**Background**
A hobby brand sells parts for radio-controlled aircraft online, one parcel at a time. Its customers who fly larger models need a digital high-torque servo: a small position actuator that takes a command from the receiver and moves a control surface through a pushrod. Most returns of such servos come from stripped gears, sloppy centring and water inside. The brand wants to sell gear sets so that owners can repair a servo at home.

**Goals**
- At 6 V: 1.35 N m at stall, and 60 degrees in 0.13 s (455 degrees a second). It must also work at 4.8 V.
- Hold 0.45 N m lastingly, as a pushrod load of 6 kg on the supplied horn. Take a pushrod pull of 180 N at stall, from any direction.
- Draw no more than 15.6 W.
- Turn 45 degrees each way for pulses of 1 to 2 ms, and at least 80 degrees each way when the radio asks for more.
- Free play at the horn of 1 degree or less.
- Gears that an owner can change with a cross-head screwdriver, without soldering.

**Constraints**
- 20,000 a year.
- The body enters an airframe cut-out of 41 x 20.5 mm, with its lead attached.
- Mounting points for standard rubber grommets: 4.5 mm, on a pattern of 49 x 9.8 mm. The output axis lies on the centre line, 10 mm from the middle of that pattern.
- At most 32 mm deep below the mounting face, and 18 mm high above it with horn and screw.
- At most 75 g with the horn, without the lead's wire.
- Output: the standard 25-tooth servo spline, 5.9 mm across.
- Receiver connection: three 0.64 mm square pins at 2.54 mm.
- Outdoor use with dust, splashes and engine vibration.

**Design reasoning**

**What the pushrod and the cut-out ask for**

A lasting 6 kg is 59 N. With 0.45 N m that puts the horn's holes about 7.5 mm from the axis. At stall the pushrod then pulls 1350 / 7.5 = 180 N, above the top bearing, from any side. The cut-out limits the body to about 20 mm in width, and so limits motor and gears.

**1. A coreless motor, upright at one end**

A 17 mm motor leaves 1.45 mm of case beside its 17.1 mm cradle. I choose a coreless brushed motor: 8 mN m at stall, 19,000 rpm, 2.3 ohm. An iron-core rotor is heavier to reverse, and rotor inertia counts 249.5² = 62,000 times at the horn.

Lead and bridge cut the stall torque to about 7.5 mN m. The current is then 6 / 2.3 x 7.5 / 8 = 2.4 A, or 14.7 W. Reversing at full speed could nearly double that, so the controller brakes first. It also limits the draw to 15.6 W.

**2. Four meshes, folded on two pins**

Speed sets the ratio: 19,000 / 249.5 = 76 rpm, or 457 degrees a second. Torque is 7.5 mN m x 249.5 x 0.75 = 1.40 N m, if greased gears pass 75%.

- Three meshes lose. With 3.2 to 1 at the output, the other two need 8.8 to 1 each. An 88-tooth wheel of module 0.3 is 26 mm across, and the room is 17.4 mm wide.
- Four meshes in a row lose too. Their centres add up to 37.5 mm before motor and output wheel get any room.

So the first and third gears share a middle pin, and the second turns above the motor. Motor and output stand 19.5 mm apart.

| Mesh | Module | Teeth | Backlash |
|---|---|---|---|
| Motor to first | 0.3 | 10 : 50 | 0.08 mm |
| First to second | 0.3 | 11 : 49 | 0.04 mm |
| Second to third | 0.4 | 10 : 35 | 0.02 mm |
| Third to output | 0.5 | 10 : 32 | 0.02 mm |

The fast meshes get the most backlash, since little of it reaches the horn. The four add 0.23 degrees there. With 0.08 mm everywhere they would add 0.85, and the pins' estimated 0.25 would break the limit of 1 degree.

**3. Gear materials follow the load**

The last mesh carries 1350 / 8 = 169 N on 3.9 mm of face. That gives about 1,600 MPa on the flanks, so both gears are hardened steel. The second-to-third mesh is nearly as high and is steel too. The fast wheels are brass. The first pinion is phosphor bronze and runs at 3,800 rpm directly on its pin.

Each compound gear is a pinion with cropped teeth pressed into a broached wheel. The cropped teeth carry the torque, and a press of 0.01 mm only centres.

**4. Holding the output against a sideways pull**

Two ball bearings stand 13 mm apart: 6 x 13 x 3.5 in the top cover, 4 x 9 x 2.5 in the deck. At stall and the worst direction the upper one takes 180 x 21.85 / 13 = 303 N from the pushrod and 90 N from the gear, so about 390 N. Its static rating is about 440 N; some makers rate this size lower, so the order must name that figure. A 12 mm bearing is rated at about 295 N and could dent at stall. A plain bush of the same size would see 390 / (6 x 3.5) = 19 MPa and wear into play. The lower bearing takes 180 x 8.85 / 13 = 123 N from the pushrod and 90 N from the gear, so about 210 N against a rating of about 225 N. Makers differ here too, so its order must name that figure as well.

In a 14 mm tower the 13 mm bearing would have only 0.5 mm of wall, so the tower is 15 mm wide and leaves 1 mm. Between the bearing and the middle pin's bush there is 10.5 - 6.5 - 2.5 = 1.5 mm.

**5. Metal round the motor, plastic at the ends**

The middle case is an extruded aluminium band with the cradle in its section; thermal compound fills the 0.05 mm gap. At 14.7 W, 1.2 mm of plastic round the motor would drop about 60 K. Aluminium covers and deck would add about 10 g to the 69 g and break the limit of 75 g, so these are PA6-GF30.

**6. One deck sets the gear centres**

The deck carries the motor, lower bearing, both pins' feet and the potentiometer. The motor in its cradle locates it; its own edge has 0.15 mm of play a side. A ring and a fork on it centre and clock the top cover.

A lug under the output gear meets the deck 95 degrees from the middle. The force is 1350 / 5.96 = 227 N on 2.1 x 2.6 mm, or about 42 MPa. The controller stops at 90 degrees.

**7. Measuring at the output**

The potentiometer turns with the output gear, so it sees the gears' play. A magnet and chip would need a second board, since the main board lies 13 mm below the shaft's end. An acetal coupler grips both shafts without play.

**8. Keeping water out, letting the lead in**

O-rings of 0.7 mm lie at both case joints, squeezed to 0.53 mm. The shaft and each case screw have a ring. The lead leaves at the base through a rubber grommet, and a rib clamps it against the board. The grommet stands out 2.4 mm, so the servo goes in tilted: at 6 degrees its 40.5 mm base spans 40.7 mm. Wires to motor and potentiometer have loops, so the board can be soldered outside the case.

**Making**

- Top cover, bottom cover, deck: PA6-GF30, injection moulded.
- Horn: PA6-GF30; coupler: acetal; grommet: nitrile rubber; all moulded.
- Middle case: aluminium 6063-T6, extruded, sawn, milled and anodised.
- Motor pinion, wheels and other pinions: turned and hobbed; wheels broached; second and third pinions and third wheel hardened.
- Output gear: 42CrMo4, metal injection moulded, teeth induction-hardened, journals ground. Machining its teeth, spline, lug and tang would take many holdings.
- Pins: 100Cr6, hardened and ground. Bushes: brass, turned.
- Label and foam pad: die-cut. Board: four layers, reflowed.
- Bought: motor, potentiometer, bearings, O-rings, screws, lead and plug.

**Assembly**

1. Press bushes and lower bearing into the deck; screw on motor and potentiometer, with pinion and coupler fitted.
2. Lower the deck into the middle case and lay the upper case seal.
3. Tip the first gear in under the deck's hood; push in both pins.
4. Add the second gear, the output gear at mid-travel, then the third gear, greasing each.
5. Fit the top cover with its bushes, bearing and greased shaft seal.
6. Solder the board outside, seat it, and close the bottom cover with four 2 x 28 mm screws.
7. Test; then fit label, horn, horn screw and plug.

To change gears, the owner removes the horn and four case screws and lifts the top cover. The middle pin is drawn by hand to free the first gear. Nothing is unsoldered.

**Check against the brief**

- 1.35 N m and 180 N at stall: the torque is 1.40 N m only if the train passes 75%, to be tested. The upper bearing takes the side pull, 390 N against a rating of 440 N, and the lower one 210 N against 225 N. The horn's hole sees 180 / (1.5 x 2.1) = 57 MPa on a 1.5 mm pin, also to be tested. Damp PA6 yields at about 45 MPa, so the horn is moulded in PA6-GF30.
- 455 degrees a second: 457 from the motor's free speed, with no margin for friction. Drag of 0.5% of the stall torque already brings it below 455, so this is missed. The motor needs a faster winding, whose speed has to be worked out from the measured drag. The model doesn't have it yet, and that holds up its release. Stall current grows with the square of the winding's speed, so 3% more speed already takes the spare power, and beyond that the controller's limit comes in. To be tested.
- Work at 4.8 V: to be tested.
- 0.45 N m and 6 kg lasting: the bearings see a third of their stall loads. Motor heat is about 0.78² x 2.3 = 1.4 W. The cover may creep under the lasting pull. To be tested.
- 15.6 W: 14.7 W at the present winding's nominal 2.3 ohm, a margin of 6%. With a winding over 3% faster, it rests on the controller's limit. To be tested.
- Travel: met, 90 degrees each way against 80, with 45 for 1 to 2 ms.
- Free play: about 0.5 degrees at nominal sizes. To be tested.
- Gear change: met for the three compound gears and the output gear. The motor's pinion is pressed on and stays with the motor. Can the brand sell its gear sets without that pinion? Until it answers, this part stays open.
- Cut-out: met for the body, 40.6 x 20.1 mm at its widest against 41 x 20.5 mm. Tilting in past a thick panel is to be tested.
- Mounting pattern, spline and plug: met, with 4.5 mm slots on 49 x 9.8 mm and the output 10 mm from their middle, 25 teeth on 5.9 mm, and three sockets at 2.54 mm for 0.64 mm pins.
- Depth and height: met, 28 and 16.7 mm against 32 and 18 mm.
- Mass: met, 69 g as the sum of the pieces, against 75 g.
- Dust, splashes and vibration: to be tested.
- 20,000 a year: processes chosen for it; not costed.

Two points on the moulds are open and must be settled before release. Moulded gear centres must be tuned to about 0.02 mm, or some gear sets will bind. The upper case seal lies round the deck's edge, so the deck's gate must stay clear of it and be trimmed clean.

design.py (build123d, millimetres) builds the pieces and their assembly, and ends with product, the parts list, where each made piece names the folder of its shop programs. Its other words: bodies: what moves as one, the first standing still; joins: how the copies of a body hold; joints: a tree, each at 0 in the pose drawn; stops: copies that meet at the end of a range; couples: gears, screws, belts and cables; cables: drawn only; order: each copy with the way it comes from, and how far; show: about six seconds of the product at work; yearly: how many are made in a year; spec: the ratings, loads, sizes and flows of such a product; turn: leaves its place by turning; drives: what moves each axis; tools: tool points with their payload. Part 1 of 2:

FILE: design.py
"""Digital high-torque servo of standard size: coreless motor, four metal spur meshes, aluminium middle case."""

import math

from build123d import *


# The case pieces share one origin, under the middle of the bottom cover; the lead and the output are at +Y.
WIDTH, LENGTH, CORNER_R, WALL = 20, 40.5, 1.5, 1.2
BASE_TOP, SEAM = 3, 22
DRAFT, SLIP, LEAD_IN, EDGE = 0.6, 0.05, 0.3, 0.1
CASE_CORD, GROOVE_W, GROOVE_DEPTH, RIM_W = 0.7, 0.7, 0.53, 0.6  # case seals, squeezed by a quarter, and the rim outside them
ROOM_W, ROOM_L, ROOM_R = WIDTH - 2 * (RIM_W + GROOVE_W), LENGTH - 2 * (RIM_W + GROOVE_W), 0.8  # where the pieces enter each other
PLAY, GRIP = 0.15, 0.02  # a side round a moulded spigot; across a moulded pilot, which is tight
OUTPUT_Y = 10
SCREW_X, SCREW_Y, SCREW_CLEAR, SCREW_BOSS_R = 6.65, 17.8, 2.2, 2
CORNERS = [(sx * SCREW_X, sy * SCREW_Y) for sx in (-1, 1) for sy in (-1, 1)]
CASE_SCREW_D, CASE_SCREW_L, CASE_HEAD_D, CASE_HEAD_H, CASE_PILOT = 2, 28, 4.6, 1, 1.6  # drawn up to 150 N, 16 MPa under the head
CORD = 0.6  # rings on the output shaft and on the case screws

# Gear train, 249.5 to 1: module, teeth of the pinion, teeth of the wheel, backlash, which comes off the wheel
# The fast meshes have most backlash, since little of theirs reaches the horn: with the play on the pins it has 0.5 degrees.
MOTOR_MESH = (0.3, 10, 50, 0.08)
FIRST_MESH, SECOND_MESH, OUTPUT_MESH = (0.3, 11, 49, 0.04), (0.4, 10, 35, 0.02), (0.5, 10, 32, 0.02)
SHIFT, TOPPING, PRESSURE_ANGLE = 0.4, 0.1, 20  # pinions are shifted out and topped to a land of nearly 0.5 module, wheels are shifted in
MIDDLE_Y = OUTPUT_Y - OUTPUT_MESH[0] * (OUTPUT_MESH[1] + OUTPUT_MESH[2]) / 2
MOTOR_Y = MIDDLE_Y - MOTOR_MESH[0] * (MOTOR_MESH[1] + MOTOR_MESH[2]) / 2
PIN_D, MIDDLE_PIN_L, OUTER_PIN_L = 2.01, 13, 8.7  # ground pins, a push fit at both ends and shut in by deck and cover; the middle one is drawn to change the first gear
PIN_BORE = 2.03  # the gears' reamed bores; the stub's press closes them by 0.004, the thin first pinion's by 0.007
BUSH_D, TOP_BUSH_D, BUSH_L, BUSH_PRESS, BUSH_PROUD = 4, 5, 1.6, 0.06, 0.2  # the bushes are knurled, and drawn smooth
MOTOR_PINION_L, MOTOR_PINION_BORE = 1.9, 1.5
FIRST_WHEEL_T, FIRST_PINION_L = 1, 3.1
SECOND_WHEEL_T, SECOND_PINION_L, CUP_D, CUP_H, CUP_ROOM_D, CUP_WEB = 1.3, 5.4, 8.6, 5.2, 7, 2.6
THIRD_WHEEL_T, THIRD_PINION_L, THIRD_WHEEL_D = 2, 6.3, 14.3  # topped, to pass the output shaft
FIRST_STUB, SECOND_STUB, THIRD_STUB = (3.5, 2.9), (4.2, 3.4), (5.2, 4.3)  # cropped teeth of a pinion, and the hole drilled for them
STUB_PRESS = 0.01  # it only centres the wheel; the cropped teeth carry the torque

# Deck
DECK_Z, DECK_TOP = 20.8, 23
HOOD_D, HOOD_CEILING, HOOD_TOP, WHEEL_WAY = 6.4, 24.8, 27, 7.85
PILOT_R, PILOT_H, PILOT_RIB_Y, RIB_T = 8.6, 2.9, 5, 1  # a ring round the lower bearing centres the top cover, between two bosses and two ribs
KEY_Y, FORK_W, FORK_H = -17.4, 2 * (SCREW_X - SCREW_BOSS_R), 2  # a fork at the motor's end fills the room between a third rib and two screw bosses, and clocks the cover
SKIRT_D, POST_D = 8.4, 3.6

# Heights of the gears' lower faces
FIRST_Z = DECK_TOP + BUSH_PROUD
THIRD_Z = FIRST_Z + FIRST_PINION_L
SECOND_PINION_Z = HOOD_TOP + BUSH_PROUD
SECOND_Z = SECOND_PINION_Z + CUP_WEB - CUP_H
MOTOR_PINION_Z, OUTPUT_Z, TOP_BUSH_Z = 22.6, 26.2, 32.8

# Output gear and its bearings
# At stall, with the pushrod pulling the worst way, they take 390 and 210 N against static ratings of 440 and 225; for good, a third of that.
UPPER_BEARING, LOWER_BEARING = (6, 13, 3.5), (4, 9, 2.5)  # 686 and 618/4: bore, outside, width
BEARING_Z, LOWER_BEARING_Z = 33, DECK_TOP - LOWER_BEARING[2]
BEARING_PRESS, BEARING_SLIP, END_PLAY, RING_T, RELIEF = 0.06, 0.005, 0.15, 0.4, 0.2
OUTPUT_WHEEL_T, WEB_T, RIM_D, NECK_D, SHANK_D, ROOT_FILLET = 4, 1.6, 11.6, 6.4, 5.1, 0.5
SPLINE_D, SPLINE_ROOT_D, SPLINE_TEETH, SPLINE_MODULE, SPLINE_ANGLE, SPLINE_L, SPLINE_TOP = 5.9, 5.2, 25, 0.22, 30, 3.5, 41.4  # the 25-tooth servo spline
RAMP_ANGLE, RAMP_Z, RAMP_R = 20, 37.4, 0.5  # the shaft seal's lead-in to ISO 3601-2: angle, height of its foot on the upper journal, radius there
HORN_SCREW_D, HORN_SCREW_L, HORN_TAP_DEPTH = 2.5, 6, 7.5
TANG_D, TANG_T, TANG_L = 3.7, 2, 2
LUG_IN_R, LUG_OUT_R, LUG_ANGLE, LUG_H = 4.7, 7, 24, 2.9
TRAVEL, STOP_ANGLE = 90, 95  # the controller's limit, and the hard stops beyond it

# Top cover
SHOULDER_Z, NOSE_Z, TAIL_Z, TAIL_Y, SHOULDER_R = 35, 32.2, 32.6, 17.4, 1
ROOF_Z, ROOF_W, ROOF_R = 35.5, 17.2, 0.7
PLATEAU_FRONT, PLATEAU_BACK, PLATEAU_FOOT = -14.3, -1.9, -15.8
FIELD_FRONT, FIELD_BACK, NOTCH_R, BOSS_D, BOSS_TOP = 0, 17.9, 2.6, 3.6, 35.8
TOWER_D, TOWER_TOP = 15, 38.5
LABEL_W, LABEL_L, LABEL_T, LABEL_R, LABEL_Y = 16, 10.8, 0.2, 0.4, -8.1
EAR_Z, EAR_T, EAR_W, EAR_SPAN, EAR_R, EAR_ROOT_R = 28, 2.2, 18.2, 55, 0.8, 0.6
SLOT_D, SLOT_GAP, SLOT_PITCH_X, SLOT_PITCH_Y = 4.5, 3.5, 9.8, 49  # standard servo mounting pattern, for rubber grommets
RIB_W, RIB_H, RIB_L, RIB_END_R, RIB_FOOT_R = 2, 1, 5, 0.9, 0.3
HUB_RECESS_D, HUB_RECESS_Z, SEAL_SEAT_D, SEAL_SEAT_H, SHAFT_HOLE = 9.6, 37.8, 7, 0.8, 6.3
VAULT_Z, CEILING_Z, VAULT_W, VAULT_FRONT, TOP_BOSS_D, PILOT_TOP, PIN_ROOM_D, PIN_ROOM_H = 30.6, 34.1, 15.2, -13.4, 8, 30.3, 2.2, 0.4
SEAM_BREAK = 0.15

# Middle case: an extruded section with a rebate at each end
CRADLE_D, HORN_X, CHANNEL_GAP, CHANNEL_BOSS_R, PROFILE_R = 17.1, 5.2, 1.4, 2.9, 0.4  # the motor in its cradle locates the deck; thermal compound fills the gap
LEDGE_Z, REBATE_R = 5.4, 1.15

# Bottom cover
HEAD_SEAT, HEAD_RECESS_R = CASE_HEAD_H, 2.5
FLOOR_T, LIP_T, LIP_TOP, LIP_GAP, RING_SEAT_D, RING_SEAT_H = 1, 0.8, 4, 8, 3, 0.75
NOTCH_W, NOTCH_Z, CLAMP_Y, CLAMP_W, CLAMP_BITE = 5.6, 0.7, 11.4, 6, 0.15  # the grommet's notch, and a rib that clamps the lead to the board

# Horn
HORN_D, HORN_T, HORN_TOP, HORN_ANGLE = 21, 2.1, 43.6, 51.5
HOLE_D, HOLE_ROW_R, HOLE_PITCH = 1.6, 7.5, 3.5
WELL_D, WELL_DEPTH, CROWN_D, CROWN_H, DISH_D, DISH_DEPTH, SPOKE_W, SPOKES = 6, 1, 7.3, 0.5, 9.2, 0.4, 0.45, 8
HUB_D, HUB_L, HUB_BORE, HORN_HOLE, SPLINE_PRESS = 9, 3.4, 5.35, 2.7, 0.02  # tight on each flank

# Motor, potentiometer and coupler
MOTOR_D, MOTOR_L, MOTOR_CAP_D, MOTOR_CAP_L, COLLAR_D, COLLAR_H, SHAFT_D, KNURL_D, SHAFT_L = 17, 17.5, 15, 0.7, 4.2, 1, 1.5, 1.59, 3.7
MOTOR_SCREW_X, MOTOR_SCREW_D, MOTOR_SCREW_L, MOTOR_TAP_DEPTH, MOTOR_SCREW_CLEAR = 5.2, 1.6, 4, 2.6, 1.8
WINDING_D, WINDING_T, WINDING_FROM, WINDING_L, AIR_GAP = 14.6, 0.6, 3.4, 12, 0.2
MOTOR_TAG_X, MOTOR_TAG_Y, MOTOR_TAG = 5.9, 2, (1.2, 1.6, 0.9)
POT_Z, POT_D, POT_L, POT_COLLAR_D, POT_COLLAR_H, POT_EAR_W, POT_EAR_T = 14.5, 9.6, 4.5, 6, 0.8, 3.8, 0.8
POT_SHAFT_D, POT_SHAFT_L, POT_FLAT, POT_TAG, POT_TAG_Y, POT_TAG_PITCH = 2, 3, 1.5, (0.9, 0.4, 1.5), -2.6, 2
POT_SCREW_X, POT_SCREW_D, POT_SCREW_L, POT_PILOT, POT_SCREW_CLEAR = 6.6, 1.7, 5, 1.35, 1.9
COUPLER_Z, COUPLER_D, COUPLER_L, JAW_L, COUPLER_GRIP, SLIT_W = 15.4, 4.6, 4.8, 1.9, 0.07, 0.5  # its jaws spring on the tang and on the flatted shaft, without play

# Board, pad and grommet
BOARD_T, BOARD_ARC_R, BOARD_FRONT = 1.2, 8.9, -4
BOARD_Z = LEDGE_Z - BOARD_T
PAD_W, PAD_L, PAD_T, PAD_R, PAD_Y, PAD_Z = 15, 5, 4, 1.5, 5, 1.3  # squeezed to 2.9, it holds the board against its ledges
LEAD_D, LEAD_Z, LEAD_PAD_Y, LEAD_PAD_PITCH = 1.5, 1.85, 8.6, 1.9  # the lead leaves at the bottom seam, so that the servo tilts into a cut-out of 41
WIRE_PAD_Y, MOTOR_PAD_X, POT_PAD_X = 1.3, 1.1, 5.4
MOTOR_WIRE_D, MOTOR_LOOP_Y, POT_WIRE_D, POT_LOOP_Y, POT_LOOP_DROP = 0.8, -13, 0.7, 11.2, 2
FLANGE_W, FLANGE_T, NOSE_W, NOSE_H, NOSE_L = 6.6, 0.9, 7.4, 3.4, 2.4
GROMMET_SQUEEZE, LEAD_GRIP, LEAD_WEB = 0.2, 0.2, 0.6

# Plug: three sockets at 2.54 for the receiver's 0.64 square pins
PLUG_T, PLUG_W, PLUG_L, PLUG_PITCH, PLUG_PIN = 2.7, 7.7, 13.5, 2.54, 0.64
PLUG_KEY_T, PLUG_KEY_H, PLUG_KEY_FROM, PLUG_KEY_TO, PLUG_GRIP_L, PLUG_GRIP_H, PLUG_BEVEL = 0.7, 0.7, 1.4, 8.1, 1.4, 1.2, 0.6
SOCKET_W, SOCKET_L, PLUG_FRONT_T, PLUG_MOUTH, PLUG_FUNNEL = 1.8, 10, 0.8, 0.7, 1.4
LATCH_WINDOW_W, LATCH_WINDOW_H, LATCH_WINDOW_L = 0.45, 1.2, 0.6
PLUG_AT, PLUG_HEADING, PLUG_RISE, PLUG_LEAN = (-49.9, 1.1, 4.05), -56, 2, 12

# The folded lead: x, y, z of its red core, and how far the ribbon leans over from standing with the white core on top
LEAD_WAY = [
    (0.1, 29.5, 3.8, -80), (-0.1, 34.5, 7.8, -55), (-2.2, 37.7, 9.2, -35), (-5.1, 39.7, 9.0, -15), (-8.8, 40.3, 8.3, 0), (-12.5, 40.4, 6.3, 10),
    (-17.7, 36.9, 4.6, 0), (-23.9, 30.0, 5.5, -10), (-31.4, 22.0, 7.0, -10), (-36.9, 17.8, 6.9, 5), (-40.7, 16.3, 4.6, 5),
    (-45.5, 14.1, 2.5, -20), (-49.9, 12.0, 1.7, -50), (-53.0, 11.0, 2.1, -55), (-54.6, 11.5, 5.0, 5), (-52.9, 12.7, 8.2, 60),
    (-48.6, 14.3, 9.9, 75), (-43.5, 14.3, 10.5, 80), (-38.9, 14.1, 11.5, 85), (-34.4, 16.0, 12.9, 100), (-29.3, 21.0, 13.2, 110),
    (-24.5, 26.5, 13.0, 95), (-21.1, 28.8, 12.5, 60), (-18.9, 28.7, 11.3, 5), (-17.8, 27.4, 9.0, -40), (-21.6, 22.5, 8.8, -50),
    (-26.9, 19.4, 8.3, -40), (-32.1, 17.5, 7.2, -20), (-37.3, 15.2, 5.7, -10), (-42.9, 12.5, 4.1, -15), (-47.6, 10.0, 2.7, -35),
    (-51.8, 8.6, 1.7, -50), (-55.4, 8.1, 2.6, -40), (-56.6, 9.2, 6.3, 25), (-54.7, 10.8, 10.2, 70), (-50.2, 12.2, 12.6, 80),
    (-44.8, 12.4, 13.9, 85), (-40.1, 12.2, 15.3, 90), (-35.1, 15.0, 16.2, 105), (-29.2, 21.4, 15.9, 110), (-23.0, 28.6, 14.8, 95),
    (-18.7, 32.3, 13.4, 60), (-15.4, 32.3, 11.8, 10), (-13.9, 29.9, 9.2, -30), (-16.5, 24.9, 7.8, -45), (-21.4, 20.6, 7.2, -45),
    (-27.2, 16.6, 6.6, -25), (-32.4, 12.7, 5.8, -5),
]

ON_FLOOR = (Align.CENTER, Align.CENTER, Align.MIN)
HANGING = (Align.CENTER, Align.CENTER, Align.MAX)


def level(z):
    return Plane.XY.offset(z)


def polar(radius, angle):
    return radius * math.cos(angle), radius * math.sin(angle)


def tip_diameter(module, teeth, shift):
    return module * (teeth + 2 + 2 * shift)


def root_diameter(module, teeth, shift):
    return module * (teeth - 2.5 + 2 * shift)


def pinion_tip(mesh):
    return tip_diameter(*mesh[:2], SHIFT - TOPPING)


def toothed(module, teeth, shift, tip_d=None, root_d=None, backlash=0, pressure_angle=PRESSURE_ANGLE):
    """The section of an involute gear, with a tooth on +X."""
    alpha = math.radians(pressure_angle)
    base = module * teeth / 2 * math.cos(alpha)
    tip, root = (tip_d or tip_diameter(module, teeth, shift)) / 2, (root_d or root_diameter(module, teeth, shift)) / 2
    thickness = module * (math.pi / 2 + 2 * shift * math.tan(alpha)) - backlash

    def half_tooth(radius):
        roll = math.acos(min(base / radius, 1))
        return thickness / (module * teeth) + math.tan(alpha) - alpha - math.tan(roll) + roll

    foot = root if root_d else root + 0.25 * module  # a hobbed root is rounded
    radii, pitch = (foot, (max(foot, base) + tip) / 2, tip), 2 * math.pi / teeth
    with BuildSketch() as section:
        with BuildLine():
            for k in range(teeth):
                rising = [polar(r, k * pitch - half_tooth(r)) for r in radii]
                falling = [polar(r, k * pitch + half_tooth(r)) for r in reversed(radii)]
                ThreePointArc(*rising)
                ThreePointArc(rising[-1], polar(tip, k * pitch), falling[0])
                ThreePointArc(*falling)
                ThreePointArc(falling[-1], polar(root, (k + 0.5) * pitch), polar(foot, (k + 1) * pitch - half_tooth(foot)))
        make_face()
    return section.sketch


def pinion_section(mesh):
    return toothed(*mesh[:2], SHIFT, tip_d=pinion_tip(mesh))


def wheel_section(mesh, tip_d=None):
    module, _, teeth, backlash = mesh
    return toothed(module, teeth, -SHIFT, tip_d=tip_d, backlash=backlash)


def stub_hole(mesh, stub):
    """The broached hole in a wheel that takes the cropped teeth of its pinion."""
    return toothed(*mesh[:2], SHIFT, tip_d=stub[0] - STUB_PRESS, root_d=stub[1])


def corner_blocks(radius):
    """The four corners of the case, each as far inward as that radius round its screw."""
    with BuildSketch() as blocks:
        with Locations(*[(x + math.copysign(WALL, x), y + math.copysign(WALL, y)) for x, y in CORNERS]):
            RectangleRounded(2 * (radius + WALL), 2 * (radius + WALL), radius)
    return blocks.sketch


def inner_outline(inset, corner_r):
    """What fits the case's room with that much play, and passes the corners."""
    with BuildSketch() as outline:
        Rectangle(ROOM_W - 2 * inset, ROOM_L - 2 * inset)
        add(corner_blocks(corner_r), mode=Mode.SUBTRACT)
    return outline.sketch


def spigot():
    """The outline with which deck and bottom cover enter the middle case; a case seal lies round it."""
    with BuildSketch() as outline:
        RectangleRounded(ROOM_W - 2 * PLAY, ROOM_L - 2 * PLAY, REBATE_R - PLAY)
    return outline.sketch


def sector(inner_r, outer_r, angle):
    """Part of a ring about the origin, with its middle on +Y."""
    with BuildSketch() as section:
        with BuildLine():
            inner, outer = (CenterArc((0, 0), radius, 90 - angle / 2, angle) for radius in (inner_r, outer_r))
            Line(inner @ 0, outer @ 0)
            Line(inner @ 1, outer @ 1)
        make_face()
    return section.sketch


def screw_slots():
    """The case screws' ways through a spigot; the finger that each leaves holds the seal out in the corner."""
    with BuildSketch() as slots:
        with Locations(*[(x, y + math.copysign(WALL, y)) for x, y in CORNERS]):
            SlotCenterToCenter(2 * WALL, SCREW_CLEAR, rotation=90)
    return slots.sketch


def above_shoulder(drop):
    """In side view, all that lies above the top cover's shoulder line lowered by drop."""
    end = LENGTH / 2 + 0.5
    with BuildSketch(Plane.YZ) as side:
        with BuildLine():
            flat = Line((TAIL_Y - drop / 2, SHOULDER_Z - drop), (FIELD_FRONT, SHOULDER_Z - drop))
            nose = TangentArc(flat @ 1, (-end, NOSE_Z - drop), tangent=(-1, 0))
            Polyline(nose @ 1, (-end, HORN_TOP), (end, HORN_TOP), (end, TAIL_Z - 1.3 * drop), flat @ 0)
        make_face()
        fillet(side.vertices().sort_by_distance((TAIL_Y, SHOULDER_Z - drop))[0], CORNER_R)
    return side.sketch


def cover_pillars():
    """The top cover's screw bosses and ribs, which hold the deck down and close on its pilot ring and its fork."""
    with BuildPart() as pillars:
        with BuildSketch(level(DECK_TOP)):
            add(corner_blocks(SCREW_BOSS_R))
            with Locations(*[(side * WIDTH / 2, PILOT_RIB_Y) for side in (-1, 1)]):
                Rectangle(WIDTH / 2, RIB_T)
            with Locations((0, KEY_Y)):
                Rectangle(RIB_T, LENGTH / 2 + KEY_Y, align=(Align.CENTER, Align.MAX))
        extrude(amount=SHOULDER_Z - DECK_TOP, taper=-DRAFT)
        with BuildSketch(level(DECK_TOP)):
            with Locations((0, OUTPUT_Y)):
                Circle(PILOT_R - GRIP / 2)
            with Locations((0, MIDDLE_Y)):
                Circle(WHEEL_WAY + RELIEF)
        extrude(amount=SHOULDER_Z - DECK_TOP, taper=DRAFT, mode=Mode.SUBTRACT)
    return pillars.part


def gear_room():
    """The hollow of the top cover."""
    _, outside, width = UPPER_BEARING
    bush_seat = (TOP_BUSH_D - BUSH_PRESS) / 2
    with BuildPart() as room:
        with BuildSketch(level(SEAM)):
            RectangleRounded(ROOM_W, ROOM_L, ROOM_R)
        extrude(amount=SHOULDER_Z - SEAM, taper=DRAFT)
        extrude(above_shoulder(WALL), amount=WIDTH, both=True, mode=Mode.SUBTRACT)
        with BuildSketch(level(VAULT_Z)):
            with Locations((0, (VAULT_FRONT + TAIL_Y - WALL) / 2)):
                RectangleRounded(VAULT_W, TAIL_Y - WALL - VAULT_FRONT, ROOM_R)
        extrude(amount=CEILING_Z - VAULT_Z, taper=DRAFT)
        add(cover_pillars(), mode=Mode.SUBTRACT)
        # bosses for the bearing and the pin bushes; the middle pin ends in the boss on the roof
        with Locations((0, OUTPUT_Y, BEARING_Z)):
            Cylinder(outside / 2 + WALL, width, align=ON_FLOOR, mode=Mode.SUBTRACT)
        with Locations(*[(0, y, TOP_BUSH_Z + EDGE) for y in (MIDDLE_Y, MOTOR_Y)]):
            Cylinder(TOP_BOSS_D / 2, BUSH_L, align=ON_FLOOR, mode=Mode.SUBTRACT)
            Cylinder(bush_seat, BUSH_L - EDGE, align=ON_FLOOR)
            Cone(bush_seat + EDGE, bush_seat - EDGE, LEAD_IN, align=ON_FLOOR)
        with Locations((0, MIDDLE_Y, TOP_BUSH_Z + BUSH_L)):
            Cylinder(PIN_ROOM_D / 2, PIN_ROOM_H, align=ON_FLOOR)
        # bearing seat with its lead-in, relief over the inner ring, seat of the shaft seal
        seat, top = (outside - BEARING_PRESS) / 2, BEARING_Z + width
        with BuildSketch(Plane.XZ.offset(-OUTPUT_Y)):
            Polygon((0, BEARING_Z - RELIEF), (seat + RELIEF, BEARING_Z - RELIEF), (seat, BEARING_Z + LEAD_IN), (seat, top), (seat - 2 * RING_T, top),
                    (seat - 2 * RING_T, top + RELIEF), (SEAL_SEAT_D / 2, top + RELIEF), (SEAL_SEAT_D / 2, top + SEAL_SEAT_H), (0, top + SEAL_SEAT_H), align=None)
        revolve(axis=Axis((0, OUTPUT_Y, 0), (0, 0, 1)))
    return room.part


def plateau():
    """The raised field of the top cover that carries the label."""
    with BuildPart() as field:
        with BuildSketch(level(ROOF_Z)):
            with Locations((0, (PLATEAU_FRONT + PLATEAU_BACK) / 2)):
                RectangleRounded(ROOF_W, PLATEAU_BACK - PLATEAU_FRONT, ROOF_R)
        with BuildSketch(level(NOSE_Z)):
            with Locations((0, (PLATEAU_FOOT + PLATEAU_BACK + RELIEF) / 2)):
                RectangleRounded(ROOF_W + 2 * RELIEF, PLATEAU_BACK + RELIEF - PLATEAU_FOOT, ROOF_R)
        loft()
        fillet(field.faces().sort_by(Axis.Z)[-1].edges(), 0.3)
    return field.part


def tower_field():
    """The raised field at the output end, and the bearing tower on it."""
    with BuildPart() as field:
        with BuildSketch(level(ROOF_Z)) as plan:
            with Locations((0, (FIELD_FRONT + FIELD_BACK) / 2)):
                Rectangle(ROOF_W, FIELD_BACK - FIELD_FRONT)
            with Locations((0, MIDDLE_Y)):
                Circle(NOTCH_R, mode=Mode.SUBTRACT)
            fillet(plan.vertices(), ROOF_R)
        extrude(amount=-WALL)
        fillet(field.faces().sort_by(Axis.Z)[-1].edges(), 0.2)
        with BuildSketch(level(ROOF_Z)):
            with Locations((0, OUTPUT_Y)):
                Circle(TOWER_D / 2)
        extrude(amount=TOWER_TOP - ROOF_Z, taper=DRAFT)
        fillet(field.faces().sort_by(Axis.Z)[-1].edges(), 0.4)
    return field.part


def ear_ribs():
    """The rib on both ears, blended into them."""
    with BuildPart() as ribs:
        with Locations((0, 0, EAR_Z)):
            Box(2 * RIB_W, EAR_SPAN - 2 * EAR_R, EAR_T, align=ON_FLOOR)
        with BuildSketch(level(EAR_Z + EAR_T)):
            RectangleRounded(RIB_W, LENGTH + 2 * RIB_L, RIB_END_R)
        extrude(amount=RIB_H, taper=5)
        fillet(ribs.faces().filter_by(Axis.Z).sort_by(Axis.Z)[1].inner_wires()[0].edges(), RIB_FOOT_R)
    return ribs.part


def make_top_cover():
    with BuildPart() as cover:
        # the body is drafted both ways from the parting, under the ears; its lower edge is broken, which marks the seam
        for z, less in ((SEAM, SEAM_BREAK), (SEAM + SEAM_BREAK, 0), (EAR_Z, 0), (TOWER_TOP, 0)):
            swell = (EAR_Z - SEAM - abs(z - EAR_Z)) * math.tan(math.radians(DRAFT)) - less
            with BuildSketch(level(z)):
                RectangleRounded(WIDTH + 2 * swell, LENGTH + 2 * swell, CORNER_R - less)
        loft(ruled=True)
        extrude(above_shoulder(0), amount=WIDTH, both=True, mode=Mode.SUBTRACT)
        shoulder = [f for f in cover.faces() if f.normal_at().Z > 0.5]
        fillet([e for f in shoulder for e in f.edges() if sum(e in g.edges() for g in shoulder) == 1], SHOULDER_R)
        # ears, with keyhole slots, a blend at the root and a rib
        with BuildSketch(level(EAR_Z)) as ears:
            RectangleRounded(EAR_W, EAR_SPAN, EAR_R)
            with GridLocations(SLOT_PITCH_X, SLOT_PITCH_Y, 2, 2):
                Circle(SLOT_D / 2, mode=Mode.SUBTRACT)
            with GridLocations(SLOT_PITCH_X, EAR_SPAN, 2, 2):
                Rectangle(SLOT_GAP, EAR_SPAN - SLOT_PITCH_Y, mode=Mode.SUBTRACT)
            fillet([v for v in ears.vertices() if abs(v.Y) > EAR_SPAN / 2 - 0.01 and abs(v.X) < EAR_W / 2 - 2 * EAR_R], 0.25)
        extrude(amount=EAR_T)
        add(ear_ribs())
        with BuildSketch(Plane.YZ):
            with Locations((0, EAR_Z + EAR_T)):
                Rectangle(LENGTH + 2 * EAR_ROOT_R, EAR_ROOT_R, align=(Align.CENTER, Align.MIN))
            with Locations(*[(side * (LENGTH / 2 + EAR_ROOT_R), EAR_Z + EAR_T + EAR_ROOT_R) for side in (-1, 1)]):
                Circle(EAR_ROOT_R, mode=Mode.SUBTRACT)
        extrude(amount=EAR_W / 2, both=True)
        # roof
        add(plateau())
        add(tower_field())
        with BuildSketch(level(ROOF_Z - LABEL_T)):
            with Locations((0, LABEL_Y)):
                RectangleRounded(LABEL_W + 0.2, LABEL_L + 0.2, LABEL_R)
        extrude(amount=LABEL_T, mode=Mode.SUBTRACT)
        with Locations((0, MIDDLE_Y, BOSS_TOP)):
            Cylinder(BOSS_D / 2, WALL, align=HANGING)
        fillet(cover.edges().filter_by_position(Axis.Z, BOSS_TOP - 0.01, BOSS_TOP + 0.01), 0.2)
        # inside
        add(gear_room(), mode=Mode.SUBTRACT)
        with Locations((0, OUTPUT_Y, TOWER_TOP)):
            CounterBoreHole(SHAFT_HOLE / 2, HUB_RECESS_D / 2, TOWER_TOP - HUB_RECESS_Z, depth=TOWER_TOP - ROOF_Z)
        with BuildSketch(level(DECK_TOP)):
            with Locations(*CORNERS):
                Circle(CASE_PILOT / 2 + 0.04)
        extrude(amount=PILOT_TOP - DECK_TOP, taper=DRAFT, mode=Mode.SUBTRACT)
    return cover.part


def make_label():
    with BuildPart() as label:
        with BuildSketch():
            RectangleRounded(LABEL_W, LABEL_L, LABEL_R)
        extrude(amount=LABEL_T)
    return label.part


def case_section(cradle_d=CRADLE_D):
    """The extruded section: a room for the electronics, the motor's cradle and four open screw channels."""
    inside, end = ROOM_W - 2 * SLIP, ROOM_L / 2 - SLIP
    with BuildSketch() as electronics:
        with Locations((0, MOTOR_Y)):
            Rectangle(inside, end - MOTOR_Y, align=(Align.CENTER, Align.MIN))
            Circle(CRADLE_D / 2 + WALL, mode=Mode.SUBTRACT)
        add(corner_blocks(CHANNEL_BOSS_R), mode=Mode.SUBTRACT)
        fillet(electronics.vertices().group_by(Axis.Y)[0], 2 * PROFILE_R)
        fillet([v for v in electronics.vertices() if v.Y > OUTPUT_Y and (abs(v.X) > inside / 2 - 0.01 or v.Y > end - 0.01)], PROFILE_R)
        for side in (-1, 1):
            with Locations((side * SCREW_X, SCREW_Y)):
                Circle(SCREW_CLEAR / 2)
                Rectangle(2 * SCREW_BOSS_R, CHANNEL_GAP, rotation=-90 - side * 45, align=(Align.MIN, Align.CENTER))
    with BuildSketch() as cradle:
        with Locations((0, -end)):
            RectangleRounded(2 * HORN_X, MOTOR_Y + end, PROFILE_R, align=(Align.CENTER, Align.MIN))
        with Locations((0, -SCREW_Y)):
            Rectangle(2 * SCREW_X, CHANNEL_GAP)
            with GridLocations(2 * SCREW_X, 0, 2, 1):
                Circle(SCREW_CLEAR / 2)
        with Locations((0, MOTOR_Y)):
            Circle(cradle_d / 2)
    with BuildSketch() as section:
        RectangleRounded(WIDTH, LENGTH, CORNER_R)
        add(electronics.sketch, mode=Mode.SUBTRACT)
        add(cradle.sketch, mode=Mode.SUBTRACT)
    return section.sketch


def make_middle_case():
    with BuildPart() as case:
        with BuildSketch(level(BASE_TOP)):
            add(case_section())
        extrude(amount=SEAM - BASE_TOP)
        # rebates for the deck and the board, and a step in each for its seal
        for end, floor in ((SEAM, DECK_Z), (BASE_TOP, LEDGE_Z)):
            for wider, depth in ((0, floor - end), (GROOVE_W, math.copysign(GROOVE_DEPTH, floor - end))):
                with BuildSketch(level(end)):
                    RectangleRounded(ROOM_W + 2 * wider, ROOM_L + 2 * wider, REBATE_R)
                extrude(amount=depth, mode=Mode.SUBTRACT)
    return case.part


def make_bottom_cover():
    with BuildPart() as cover:
        with BuildSketch():
            RectangleRounded(WIDTH, LENGTH, CORNER_R)
        extrude(amount=BASE_TOP)
        chamfer(cover.faces().sort_by(Axis.Z)[0].edges(), HEAD_SEAT)
        # the corners are relieved for the screw heads
        extrude(corner_blocks(HEAD_RECESS_R), amount=HEAD_SEAT, mode=Mode.SUBTRACT)
        # a lip that enters the middle case and stays clear of the board; it stops beside the motor
        with BuildSketch(level(BASE_TOP)):
            add(spigot())
        extrude(amount=LIP_TOP - BASE_TOP)
        with Locations((0, MOTOR_Y, BASE_TOP)):
            Box(WIDTH, LIP_GAP, BOARD_Z, align=ON_FLOOR, mode=Mode.SUBTRACT)
        for z, corner_r in ((BASE_TOP, SCREW_BOSS_R), (HEAD_SEAT + LIP_T, RING_SEAT_D / 2 + LIP_T), (FLOOR_T, HEAD_RECESS_R + LIP_T)):
            with BuildSketch(level(z)):
                add(inner_outline(PLAY + LIP_T, corner_r))
            extrude(amount=BOARD_Z, mode=Mode.SUBTRACT)
        # a post over each screw head bears on the middle case's screw channel; the board lies between two of these and two stops
        with BuildSketch(level(LIP_TOP)):
            add(spigot())
            add(corner_blocks(SCREW_BOSS_R), mode=Mode.INTERSECT)
            with Locations(*[(side * (ROOM_W / 2 - PLAY - LIP_T / 2), BOARD_FRONT - PLAY) for side in (-1, 1)]):
                Rectangle(LIP_T, RIB_T, align=(Align.CENTER, Align.MAX))
        extrude(amount=LEDGE_Z - LIP_TOP)
        chamfer(cover.edges().group_by(Axis.Z)[-1], EDGE)
        with BuildSketch(level(BASE_TOP)):
            add(screw_slots())
        extrude(amount=LEDGE_Z, mode=Mode.SUBTRACT)
        # screw holes; each ring seals on its screw's plain shank, and leaves the head a wide seat
        with Locations(*[(x, y, HEAD_SEAT) for x, y in CORNERS]):
            Cylinder(SCREW_CLEAR / 2 - SLIP, BOARD_Z, align=ON_FLOOR, mode=Mode.SUBTRACT)
            Cylinder(RING_SEAT_D / 2, RING_SEAT_H, align=ON_FLOOR, mode=Mode.SUBTRACT)
        # the pad's seat, the grommet's notch and the lead's clamp
        with Locations((0, PAD_Y, FLOOR_T)):
            Box(ROOM_W, PAD_L, PAD_Z - FLOOR_T, align=ON_FLOOR)
        with Locations((0, ROOM_L / 2 - PLAY - LIP_T, NOTCH_Z)):
            Box(NOTCH_W, 2 * WALL, LIP_TOP, align=(Align.CENTER, Align.MIN, Align.MIN), mode=Mode.SUBTRACT)
        with Locations((0, CLAMP_Y, FLOOR_T)):
            Box(CLAMP_W, RIB_T, BOARD_Z - LEAD_D + CLAMP_BITE - FLOOR_T, align=ON_FLOOR)
    return cover.part


def hood_window():
    """Where the first wheel reaches under the hood to the motor pinion; the rest of its rim closes on the motor's collar."""
    with BuildSketch(level(DECK_Z)) as window:
        with Locations((0, MOTOR_Y)):
            Circle(HOOD_D / 2 + SLIP)
        with Locations((0, MIDDLE_Y)):
            Rectangle(WIDTH, 2 * WHEEL_WAY, mode=Mode.INTERSECT)
        with Locations((0, MOTOR_Y)):
            Circle((COLLAR_D - GRIP) / 2)
    return window.sketch


def pilot_ring():
    """The ring on the deck that centres the top cover; the stop lug runs in it, between two shoulders."""
    with BuildPart() as ring:
        with Locations((0, OUTPUT_Y, DECK_TOP)):
            Cylinder(PILOT_R, PILOT_H, align=ON_FLOOR)
        chamfer(ring.faces().sort_by(Axis.Z)[-1].edges(), LEAD_IN)
        Box(ROOM_W - 2 * (PLAY + RELIEF), LENGTH, OUTPUT_Z, align=ON_FLOOR, mode=Mode.INTERSECT)
        with BuildSketch(level(DECK_TOP)):
            with Locations((0, OUTPUT_Y)):
                Circle(LUG_IN_R)
                add(sector(SHANK_D / 2, LUG_OUT_R + RELIEF, 2 * STOP_ANGLE + LUG_ANGLE))
            with Locations((0, MIDDLE_Y)):
                Circle(WHEEL_WAY)
            with Locations((0, PILOT_RIB_Y + RIB_T)):
                Rectangle(2 * LUG_IN_R, 2 * LUG_IN_R)
        extrude(amount=PILOT_H, mode=Mode.SUBTRACT)
    return ring.part


def make_deck():
    seat, bush_seat, floor = (LOWER_BEARING[1] - BEARING_PRESS) / 2, (BUSH_D - BUSH_PRESS) / 2, LOWER_BEARING_Z - RELIEF
    with BuildPart() as deck:
        with BuildSketch(level(DECK_Z)):
            add(spigot())
        extrude(amount=DECK_TOP - DECK_Z)
        chamfer([e for f in deck.faces().filter_by(Axis.Z) for e in f.edges()], RELIEF)
        extrude(screw_slots(), amount=DECK_TOP, mode=Mode.SUBTRACT)
        # what locates the top cover
        add(pilot_ring())
        with BuildSketch(level(DECK_TOP)):
            with Locations((0, KEY_Y)):
                Rectangle(FORK_W, RIB_T, align=(Align.CENTER, Align.MAX))
                Rectangle(RIB_T - GRIP, RIB_T, align=(Align.CENTER, Align.MAX), mode=Mode.SUBTRACT)
        extrude(amount=FORK_H)
        chamfer(deck.edges().filter_by(Axis.Y).filter_by_position(Axis.Z, DECK_TOP + FORK_H - 0.01, DECK_TOP + FORK_H + 0.01), LEAD_IN)
        # hood over the motor pinion, which carries the outer pin
        with BuildSketch(level(DECK_TOP)):
            with Locations((0, MOTOR_Y)):
                Circle(HOOD_D / 2)
        extrude(amount=HOOD_TOP - DECK_TOP, taper=DRAFT)
        extrude(hood_window(), amount=HOOD_CEILING - DECK_Z, mode=Mode.SUBTRACT)
        with Locations((0, MIDDLE_Y, DECK_TOP), (0, MOTOR_Y, HOOD_TOP)):
            Hole(bush_seat, BUSH_L - BUSH_PROUD)
            Cone(bush_seat - EDGE, bush_seat + EDGE, LEAD_IN, align=HANGING, mode=Mode.SUBTRACT)
        with Locations(*[(side * MOTOR_SCREW_X, MOTOR_Y, DECK_TOP) for side in (-1, 1)]):
            Hole(MOTOR_SCREW_CLEAR / 2)
        # boss of the lower bearing, skirt and posts for the potentiometer
        with Locations((0, OUTPUT_Y, DECK_Z)):
            Cylinder(seat + WALL, DECK_Z - LOWER_BEARING_Z + WALL, align=HANGING)
        with BuildSketch(level(DECK_Z)):
            with Locations((0, OUTPUT_Y)):
                Circle(SKIRT_D / 2)
        extrude(amount=POT_Z - DECK_Z, taper=DRAFT)
        with BuildSketch(level(DECK_Z)):
            with Locations((0, OUTPUT_Y)):
                SlotCenterToCenter(2 * POT_SCREW_X, POST_D)
        extrude(amount=POT_Z - DECK_Z, taper=DRAFT)
        with BuildSketch(level(POT_Z)):
            with Locations((0, OUTPUT_Y)):
                Circle(POT_COLLAR_D / 2 + SLIP)
            with Locations(*[(side * POT_SCREW_X, OUTPUT_Y) for side in (-1, 1)]):
                Circle(POT_PILOT / 2 + 0.02)
        extrude(amount=floor - POT_Z, taper=DRAFT, mode=Mode.SUBTRACT)
        # bearing seat with its lead-in, and a relief under the inner ring
        with BuildSketch(Plane.XZ.offset(-OUTPUT_Y)):
            Polygon((0, floor), (seat - 2 * RING_T, floor), (seat - 2 * RING_T, LOWER_BEARING_Z), (seat, LOWER_BEARING_Z), (seat, DECK_TOP - LEAD_IN),
                    (seat + RELIEF, DECK_TOP), (0, DECK_TOP), align=None)
        revolve(axis=Axis((0, OUTPUT_Y, 0), (0, 0, 1)), mode=Mode.SUBTRACT)
    return deck.part


def bush(diameter, bore):
    with BuildPart() as body:
        Cylinder(diameter / 2, BUSH_L, align=ON_FLOOR)
        Hole(bore / 2)
        chamfer(body.edges().filter_by(GeomType.CIRCLE), EDGE)
    return body.part


def make_bush():
    return bush(BUSH_D, PIN_D)


def make_top_bush():  # 144 N from the middle pin at stall, 23 MPa on its seat
    return bush(TOP_BUSH_D, PIN_D)


def pin(length):
    with BuildPart() as body:
        Cylinder(PIN_D / 2, length, align=ON_FLOOR)
        chamfer(body.edges().filter_by(GeomType.CIRCLE), 2 * EDGE)
    return body.part


def make_middle_pin():
    return pin(MIDDLE_PIN_L)


def make_outer_pin():
    return pin(OUTER_PIN_L)


def make_motor_pinion():
    with BuildPart() as pinion:
        extrude(pinion_section(MOTOR_MESH), amount=MOTOR_PINION_L)
        Hole(MOTOR_PINION_BORE / 2)
    return pinion.part


def stub_pinion(mesh, length, stub, stub_length):
    """A pinion whose teeth are cropped at its lower end, to be pressed into a wheel."""
    with BuildPart() as pinion:
        extrude(pinion_section(mesh), amount=length)
        with BuildSketch(Plane.XZ):
            Polygon((stub[0] / 2 - EDGE, 0), (stub[0], 0), (stub[0], stub_length), (stub[0] / 2, stub_length), (stub[0] / 2, 2 * EDGE), align=None)
        revolve(mode=Mode.SUBTRACT)
        Hole(PIN_BORE / 2)
    return pinion.part


def make_first_pinion():
    return stub_pinion(FIRST_MESH, FIRST_PINION_L, FIRST_STUB, FIRST_WHEEL_T)


def make_second_pinion():
    return stub_pinion(SECOND_MESH, SECOND_PINION_L, SECOND_STUB, CUP_WEB)


def make_third_pinion():
    return stub_pinion(OUTPUT_MESH, THIRD_PINION_L, THIRD_STUB, THIRD_WHEEL_T)


def make_first_wheel():
    with BuildPart() as wheel:
        extrude(wheel_section(MOTOR_MESH), amount=FIRST_WHEEL_T)
        extrude(stub_hole(FIRST_MESH, FIRST_STUB), amount=FIRST_WHEEL_T, mode=Mode.SUBTRACT)
    return wheel.part


def make_second_wheel():  # a cup that reaches down over the deck's hood
    with BuildPart() as wheel:
        Cylinder(CUP_D / 2, CUP_H, align=ON_FLOOR)
        chamfer(wheel.faces().sort_by(Axis.Z)[-1].edges(), LEAD_IN)
        extrude(wheel_section(FIRST_MESH), amount=SECOND_WHEEL_T)
        Cylinder(CUP_ROOM_D / 2, CUP_H - CUP_WEB, align=ON_FLOOR, mode=Mode.SUBTRACT)
        extrude(stub_hole(SECOND_MESH, SECOND_STUB), amount=CUP_H, mode=Mode.SUBTRACT)
    return wheel.part


def make_third_wheel():
    with BuildPart() as wheel:
        extrude(wheel_section(SECOND_MESH, THIRD_WHEEL_D), amount=THIRD_WHEEL_T)
        extrude(stub_hole(OUTPUT_MESH, THIRD_STUB), amount=THIRD_WHEEL_T, mode=Mode.SUBTRACT)
    return wheel.part


def drilled(diameter, depth):
    """Half the section of a drilled hole that goes up from the origin, with its point."""
    return [(0, 0), (diameter / 2, 0), (diameter / 2, depth), (0, depth + diameter / 2 / math.tan(math.radians(59)))]


def spline(press=0, root_d=SPLINE_ROOT_D, run_out=0):
    """The 25-tooth servo spline, standing on z = 0, with its run-out below, and drafted; smaller by press, it is the horn's socket."""
    with BuildPart() as teeth:
        for z in (-run_out, SPLINE_L):
            less = 2 * (press + z * math.tan(math.radians(DRAFT)))
            with BuildSketch(level(z)):
                add(toothed(SPLINE_MODULE, SPLINE_TEETH, 0, SPLINE_D - less, root_d - less, less, SPLINE_ANGLE))
        loft(ruled=True)
    return teeth.part


def output_body(stock=0):
    """The output gear without its screw hole; its origin lies in the wheel's underside. With stock a side, the journals are drafted for the mould."""
    top, seat_z, shoulder_z, end_z = (z - OUTPUT_Z for z in (SPLINE_TOP, BEARING_Z - END_PLAY, DECK_TOP, LOWER_BEARING_Z - EDGE))
    upper, lower = ((size[0] - BEARING_SLIP) / 2 for size in (UPPER_BEARING, LOWER_BEARING))
    ramp_z, slope = RAMP_Z - OUTPUT_Z, math.tan(math.radians(RAMP_ANGLE))
    with BuildPart() as gear:
        extrude(wheel_section(OUTPUT_MESH), amount=OUTPUT_WHEEL_T)
        with Locations((0, 0, WEB_T)):
            Cylinder(RIM_D / 2, OUTPUT_WHEEL_T, align=ON_FLOOR, mode=Mode.SUBTRACT)
        with Locations((0, 0, top - SPLINE_L)):
            add(spline(run_out=top - SPLINE_L - ramp_z))
        # the spline's end leads the shaft seal on to its crests
        with BuildSketch(Plane.XZ):
            Polygon((SPLINE_D / 2 - LEAD_IN, top), (SPLINE_D / 2 + EDGE, top - (LEAD_IN + EDGE) / slope), (SPLINE_D / 2 + EDGE, top), align=None)
        revolve(mode=Mode.SUBTRACT)
        # neck, upper journal and the seal's ramp, on which the spline's grooves run out; shank, lower journal and the stub for the tang
        with BuildSketch(Plane.XZ) as shaft:
            ramp_top = ramp_z + (upper - SPLINE_ROOT_D / 2 + EDGE) / slope
            Polygon((0, WEB_T), (NECK_D / 2 + SLIP, WEB_T), (NECK_D / 2, seat_z), (upper + 1.5 * stock, seat_z),
                    (upper + stock, ramp_z - stock / slope), (SPLINE_ROOT_D / 2 - EDGE, ramp_top), (0, ramp_top), align=None)
            fillet(shaft.vertices().sort_by_distance((upper, ramp_z))[0], RAMP_R)
            Polygon((0, end_z - TANG_L), (TANG_D / 2 - LEAD_IN, end_z - TANG_L), (TANG_D / 2, end_z - TANG_L + LEAD_IN), (TANG_D / 2, end_z), (lower + stock, end_z + LEAD_IN),
                    (lower + 1.5 * stock, shoulder_z), (SHANK_D / 2, shoulder_z), (SHANK_D / 2 + SLIP, 0), (0, 0), align=None)
        revolve()
        fillet([e for e in gear.edges().filter_by_position(Axis.Z, -0.01, WEB_T + 0.01) if e.is_closed], ROOT_FILLET)
        extrude(sector(LUG_IN_R, LUG_OUT_R, LUG_ANGLE), amount=LUG_H, dir=(0, 0, -1))
        # the tang's flats, with their lead-in
        with BuildSketch(Plane.YZ):
            flat = Polygon((TANG_T / 2 - LEAD_IN, end_z - TANG_L), (TANG_D, end_z - TANG_L), (TANG_D, end_z), (TANG_T / 2, end_z), (TANG_T / 2, end_z - TANG_L + LEAD_IN), align=None)
            mirror(flat, about=Plane.YZ)
        extrude(amount=TANG_D, both=True, mode=Mode.SUBTRACT)
    return gear.part


def make_output_gear():
    with BuildPart() as gear:
        add(output_body())
        with BuildSketch(Plane.XZ):
            Polygon(*[(r, SPLINE_TOP - OUTPUT_Z - z) for r, z in reversed(drilled(HORN_SCREW_D, HORN_TAP_DEPTH))], align=None)
        revolve(mode=Mode.SUBTRACT)
    return gear.part


def flatted_shaft(grip=0):
    with BuildSketch() as section:
        Circle((POT_SHAFT_D - grip) / 2)
        with Locations((0, POT_FLAT - (POT_SHAFT_D + grip) / 2)):
            Rectangle(POT_SHAFT_D, POT_SHAFT_D, align=(Align.CENTER, Align.MIN), mode=Mode.SUBTRACT)
    return section.sketch


def make_coupler():
    jaw, socket_l = (TANG_T - COUPLER_GRIP) / 2, POT_Z + POT_SHAFT_L - COUPLER_Z
    with BuildPart() as coupler:
        with BuildSketch():
            Circle(COUPLER_D / 2)
        extrude(amount=COUPLER_L, taper=DRAFT)
        # slot for the output gear's tang, and slit socket for the potentiometer's shaft, each with its lead-in
        with BuildSketch(Plane.YZ):
            half = Polygon((0, COUPLER_L - JAW_L), (jaw, COUPLER_L - JAW_L), (jaw, COUPLER_L - LEAD_IN), (jaw + LEAD_IN, COUPLER_L), (0, COUPLER_L), align=None)
            mirror(half, about=Plane.YZ)
        extrude(amount=COUPLER_D, both=True, mode=Mode.SUBTRACT)
        extrude(flatted_shaft(COUPLER_GRIP), amount=socket_l, mode=Mode.SUBTRACT)
        chamfer(coupler.faces().sort_by(Axis.Z)[0].inner_wires()[0].edges(), LEAD_IN)
        Box(2 * COUPLER_D, SLIT_W, socket_l, align=ON_FLOOR, mode=Mode.SUBTRACT)
    return coupler.part

def make_horn():
    """Its origin is the middle of the disc's underside."""
    socket_top, dish_z, crown_z = SPLINE_TOP - HORN_TOP + HORN_T, HORN_T - DISH_DEPTH, HORN_T + CROWN_H
    with BuildPart() as horn:
        with BuildSketch():
            Circle(HORN_D / 2)
        extrude(amount=HORN_T, taper=DRAFT)
        fillet(horn.faces().sort_by(Axis.Z)[-1].edges(), 0.15)
        with BuildSketch():
            Circle(HUB_D / 2)
        extrude(amount=-HUB_L, taper=DRAFT)
        with PolarLocations(HOLE_ROW_R, 4):
            with GridLocations(0, HOLE_PITCH, 1, 3):
                Hole(HOLE_D / 2)
        # a crown round the screw stands in a shallow dish, on eight sloping ribs
        with Locations((0, 0, dish_z)):
            Cylinder(DISH_D / 2, DISH_DEPTH, align=ON_FLOOR, mode=Mode.SUBTRACT)
            Cylinder(CROWN_D / 2, crown_z - dish_z, align=ON_FLOOR)
        for k in range(SPOKES):
            with BuildSketch(Plane.XZ.rotated((0, 0, 360 * k / SPOKES))):
                Polygon((WELL_D / 2, dish_z), (DISH_D / 2 + EDGE, dish_z), (DISH_D / 2 + EDGE, dish_z + EDGE), (CROWN_D / 2 - EDGE, crown_z), (WELL_D / 2, crown_z), align=None)
            extrude(amount=SPOKE_W / 2, both=True)
        with Locations((0, 0, crown_z)):
            CounterBoreHole(HORN_HOLE / 2, WELL_D / 2, WELL_DEPTH + CROWN_H)
        # socket for the 25-tooth servo spline
        with Locations((0, 0, socket_top - SPLINE_L)):
            add(spline(SPLINE_PRESS, HUB_BORE), rotation=(0, 0, -HORN_ANGLE), mode=Mode.SUBTRACT)
        with Locations((0, 0, -HUB_L)):
            Cone(SPLINE_D / 2 + EDGE, HUB_BORE / 2 - EDGE, LEAD_IN + EDGE, align=ON_FLOOR, mode=Mode.SUBTRACT)
    return horn.part


def board_outline():
    with BuildSketch() as outline:
        add(inner_outline(PLAY, SCREW_BOSS_R + PLAY))
        with Locations((0, MOTOR_Y)):
            Circle(BOARD_ARC_R, mode=Mode.SUBTRACT)
        with Locations((0, BOARD_FRONT)):
            Rectangle(WIDTH, LENGTH, align=(Align.CENTER, Align.MAX), mode=Mode.SUBTRACT)
    return outline.sketch


def make_board():
    with BuildPart() as board:
        extrude(board_outline(), amount=BOARD_T)
    return board.part


def make_pad():
    with BuildPart() as pad:
        with BuildSketch():
            RectangleRounded(PAD_W, PAD_L, PAD_R)
        extrude(amount=PAD_T)
    return pad.part


def lead_slot():
    """The way through the grommet, which closes on each of the three cores."""
    with BuildSketch(Plane.XZ) as slot:
        with GridLocations(LEAD_D, 0, 3, 1):
            Circle((LEAD_D - LEAD_GRIP) / 2)
        Rectangle(2 * LEAD_D, LEAD_WEB)
    return slot.sketch


def make_grommet():
    """Its origin lies on the lead, in the outer face of the case."""
    neck_l = LENGTH / 2 - ROOM_L / 2 + PLAY + LIP_T
    with BuildPart() as grommet:
        # the neck fills the bottom cover's notch, and the case seal passes over it, round its piece of the lip
        for top, length in ((BASE_TOP + GROMMET_SQUEEZE / 2, neck_l), (LIP_TOP, LIP_T)):
            with Locations((0, -neck_l, NOTCH_Z - GROMMET_SQUEEZE / 2 - LEAD_Z)):
                Box(NOTCH_W + 2 * GROMMET_SQUEEZE, length, top - NOTCH_Z + GROMMET_SQUEEZE / 2, align=(Align.CENTER, Align.MIN, Align.MIN))
        with Locations((0, -neck_l, FLOOR_T - LEAD_Z)):
            Box(FLANGE_W, FLANGE_T, LIP_TOP - FLOOR_T, align=(Align.CENTER, Align.MAX, Align.MIN))
        with BuildSketch(Plane.XZ):
            RectangleRounded(NOSE_W, NOSE_H, ROOM_R)
        extrude(amount=-NOSE_L, taper=4)
        extrude(lead_slot(), amount=neck_l + FLANGE_T, both=True, mode=Mode.SUBTRACT)
    return grommet.part


# Bought parts

def make_motor():
    """Can, front plate, central magnet and brush cap; its origin lies in its face."""
    with BuildPart() as motor:
        Cylinder(MOTOR_D / 2, MOTOR_L, align=HANGING)
        chamfer(motor.edges().filter_by(GeomType.CIRCLE), LEAD_IN)
        Cylinder(MOTOR_CAP_D / 2, MOTOR_L + MOTOR_CAP_L, align=HANGING)
        Cylinder(COLLAR_D / 2, COLLAR_H, align=ON_FLOOR)
        chamfer(motor.faces().sort_by(Axis.Z)[-1].edges(), LEAD_IN)
        with Locations(*[(side * MOTOR_TAG_X, MOTOR_TAG_Y, -MOTOR_L - MOTOR_CAP_L) for side in (-1, 1)]):
            Box(*MOTOR_TAG, align=HANGING)
        with GridLocations(2 * MOTOR_SCREW_X, 0, 2, 1):
            Cylinder(MOTOR_SCREW_D / 2, MOTOR_TAP_DEPTH, align=HANGING, mode=Mode.SUBTRACT)
        with BuildSketch(Plane.XZ):
            with Locations((0, COLLAR_H)):
                Rectangle(SHAFT_D / 2 + 0.02, MOTOR_L + COLLAR_H, align=(Align.MIN, Align.MAX))
            with Locations((0, -WINDING_FROM + AIR_GAP)):
                Rectangle(WINDING_D / 2 + AIR_GAP, WINDING_L + 2 * AIR_GAP, align=(Align.MIN, Align.MAX))
            with Locations((SHAFT_D / 2 + 0.02, -WINDING_FROM + AIR_GAP)):
                Rectangle((WINDING_D - SHAFT_D) / 2 - WINDING_T - AIR_GAP, WINDING_L - WINDING_T, align=(Align.MIN, Align.MAX), mode=Mode.SUBTRACT)
        revolve(mode=Mode.SUBTRACT)
    return motor.part


def make_rotor():
    """The shaft and the ironless winding, a bell round the magnet."""
    with BuildPart() as rotor:
        with Locations((0, 0, -WINDING_FROM)):
            Cylinder(WINDING_D / 2, WINDING_L, align=HANGING)
            Cylinder(WINDING_D / 2 - WINDING_T, WINDING_L - WINDING_T, align=HANGING, mode=Mode.SUBTRACT)
        with Locations((0, 0, SHAFT_L)):
            Cylinder(SHAFT_D / 2, SHAFT_L + MOTOR_L - 0.02, align=HANGING)
            Cylinder(KNURL_D / 2, MOTOR_PINION_L, align=HANGING)  # a straight knurl, drawn over its crests
        chamfer(rotor.faces().sort_by(Axis.Z)[-1].edges(), EDGE)
    return rotor.part


def make_potentiometer():  # origin on its mounting face
    with BuildPart() as pot:
        Cylinder(POT_D / 2, POT_L, align=HANGING)
        Cylinder(POT_COLLAR_D / 2, POT_COLLAR_H, align=ON_FLOOR)
        with BuildSketch():
            SlotCenterToCenter(2 * POT_SCREW_X, POT_EAR_W)
            with GridLocations(2 * POT_SCREW_X, 0, 2, 1):
                Circle(POT_SCREW_CLEAR / 2, mode=Mode.SUBTRACT)
        extrude(amount=-POT_EAR_T)
        with Locations(*[(k * POT_TAG_PITCH, POT_TAG_Y, -POT_L) for k in (-1, 0, 1)]):
            Box(*POT_TAG, align=HANGING)
        with Locations((0, 0, POT_COLLAR_H)):
            Cylinder(POT_SHAFT_D / 2 + 0.02, POT_L, align=HANGING, mode=Mode.SUBTRACT)
    return pot.part


def make_potentiometer_shaft():
    with BuildPart() as shaft:
        with Locations((0, 0, POT_COLLAR_H)):
            Cylinder(POT_SHAFT_D / 2, POT_L - 0.02, align=HANGING)
        extrude(flatted_shaft(), amount=POT_SHAFT_L)
        chamfer(shaft.faces().sort_by(Axis.Z)[-1].edges(), RELIEF)
    return shaft.part


def bearing_ring(size, inner):
    bore, outside, width = size
    with BuildPart() as ring:
        with BuildSketch(Plane.XZ):
            if inner:
                with Locations((bore / 2, 0)):
                    Rectangle(RING_T, width, align=Align.MIN)
            else:
                with Locations((outside / 2, width / 2)):
                    Rectangle(RING_T, width, align=(Align.MAX, Align.CENTER))
                    Rectangle((outside - bore) / 2 - RING_T - 0.03, width - 2 * EDGE, align=(Align.MAX, Align.CENTER))
        revolve()
    return ring.part


def pan_screw(diameter, length, head_d, head_h, point, crown_d):
    """A pan head screw with a cross recess; its tip tapers over point."""
    with BuildPart() as screw:
        with BuildSketch(Plane.XZ):
            with BuildLine():
                side = Polyline((0, head_h), (0, -length), (max(diameter / 2 - point, diameter / 10), -length), (diameter / 2, point - length), (diameter / 2, 0), (head_d / 2, 0), (head_d / 2, head_h - 1.15 * (head_d - crown_d) / 2))
                crown = TangentArc(side @ 1, (crown_d / 2, head_h), tangent=(-0.15, 1))
                Line(crown @ 1, side @ 0)
            make_face()
        revolve()
        for turn in (0, 90):
            with BuildSketch(Plane.XZ.rotated((0, 0, turn))):
                with Locations((0, head_h)):
                    Trapezoid(0.6 * head_d, 0.6 * head_h, 55, rotation=180, align=(Align.CENTER, Align.MIN))
            extrude(amount=0.075 * head_d, both=True, mode=Mode.SUBTRACT)
    return screw.part


def o_ring(bore):
    with BuildPart() as ring:
        Torus((bore + CORD) / 2, CORD / 2)
    return ring.part


def make_case_seal():
    """An O-ring, as it lies stretched round a spigot."""
    out = CASE_CORD / 2 - PLAY
    with BuildPart() as seal:
        with BuildSketch(mode=Mode.PRIVATE) as way:
            RectangleRounded(ROOM_W + 2 * out, ROOM_L + 2 * out, REBATE_R + out)
        with BuildSketch(Plane.XZ):
            with Locations((ROOM_W / 2 + out, 0)):
                Circle(CASE_CORD / 2)
        sweep(path=way.wire())
    return seal.part


def make_plug():
    """Its origin is the middle of its front face; the key rib marks the signal's side."""
    with BuildPart() as plug:
        Box(PLUG_T, PLUG_L, PLUG_W, align=(Align.CENTER, Align.MIN, Align.CENTER))
        with BuildSketch(Plane.XZ):
            Polygon((PLUG_T / 2, PLUG_W / 2 - PLUG_BEVEL), (PLUG_T / 2, PLUG_W / 2), (PLUG_T / 2 - PLUG_BEVEL, PLUG_W / 2), align=None)
        extrude(amount=-PLUG_KEY_TO, mode=Mode.SUBTRACT)
        with BuildSketch(Plane.YZ.offset(-PLUG_T / 2)):
            with Locations((0, PLUG_W / 2)):
                Polygon((0, 0), (PLUG_KEY_TO, 0), (PLUG_KEY_TO, PLUG_KEY_H), (PLUG_KEY_FROM, PLUG_KEY_H), align=None)
        extrude(amount=PLUG_KEY_T)
        with Locations((0, PLUG_L, PLUG_W / 2)):
            Box(PLUG_T, PLUG_GRIP_L, PLUG_GRIP_H, align=(Align.CENTER, Align.MAX, Align.MIN))
        with BuildSketch(Plane.XZ.offset(-PLUG_FRONT_T)):
            with GridLocations(0, PLUG_PITCH, 1, 3):
                Rectangle(SOCKET_W, SOCKET_W)
        extrude(amount=-PLUG_L, mode=Mode.SUBTRACT)
        with BuildSketch(Plane.XZ):
            with GridLocations(0, PLUG_PITCH, 1, 3):
                Rectangle(PLUG_FUNNEL, PLUG_FUNNEL)
        extrude(amount=-PLUG_FRONT_T, taper=math.degrees(math.atan((PLUG_FUNNEL - PLUG_MOUTH) / 2 / PLUG_FRONT_T)), mode=Mode.SUBTRACT)
        # beside each mouth, the window to its socket's latch
        with Locations(*[(PLUG_T / 2, 0, k * PLUG_PITCH) for k in (-1, 0, 1)]):
            Box(LATCH_WINDOW_W, LATCH_WINDOW_L, LATCH_WINDOW_H, align=(Align.MAX, Align.MIN, Align.CENTER), mode=Mode.SUBTRACT)
    return plug.part


def make_socket():  # crimp contact
    with BuildPart() as socket:
        with BuildSketch(Plane.XZ):
            Rectangle(SOCKET_W, SOCKET_W)
        extrude(amount=-SOCKET_L)
        with BuildSketch(Plane.XZ):
            Rectangle(PLUG_PIN, PLUG_PIN)
        extrude(amount=-0.7 * SOCKET_L, mode=Mode.SUBTRACT)
    return socket.part


def meshed(wheel_turn, mesh, toward):
    """How far a pinion stands turned to mesh with its wheel; toward is its bearing from the wheel."""
    phase = (toward - wheel_turn) * mesh[2] / 360
    return (toward + 180 - (0.5 - phase) * 360 / mesh[1]) % (360 / mesh[1])
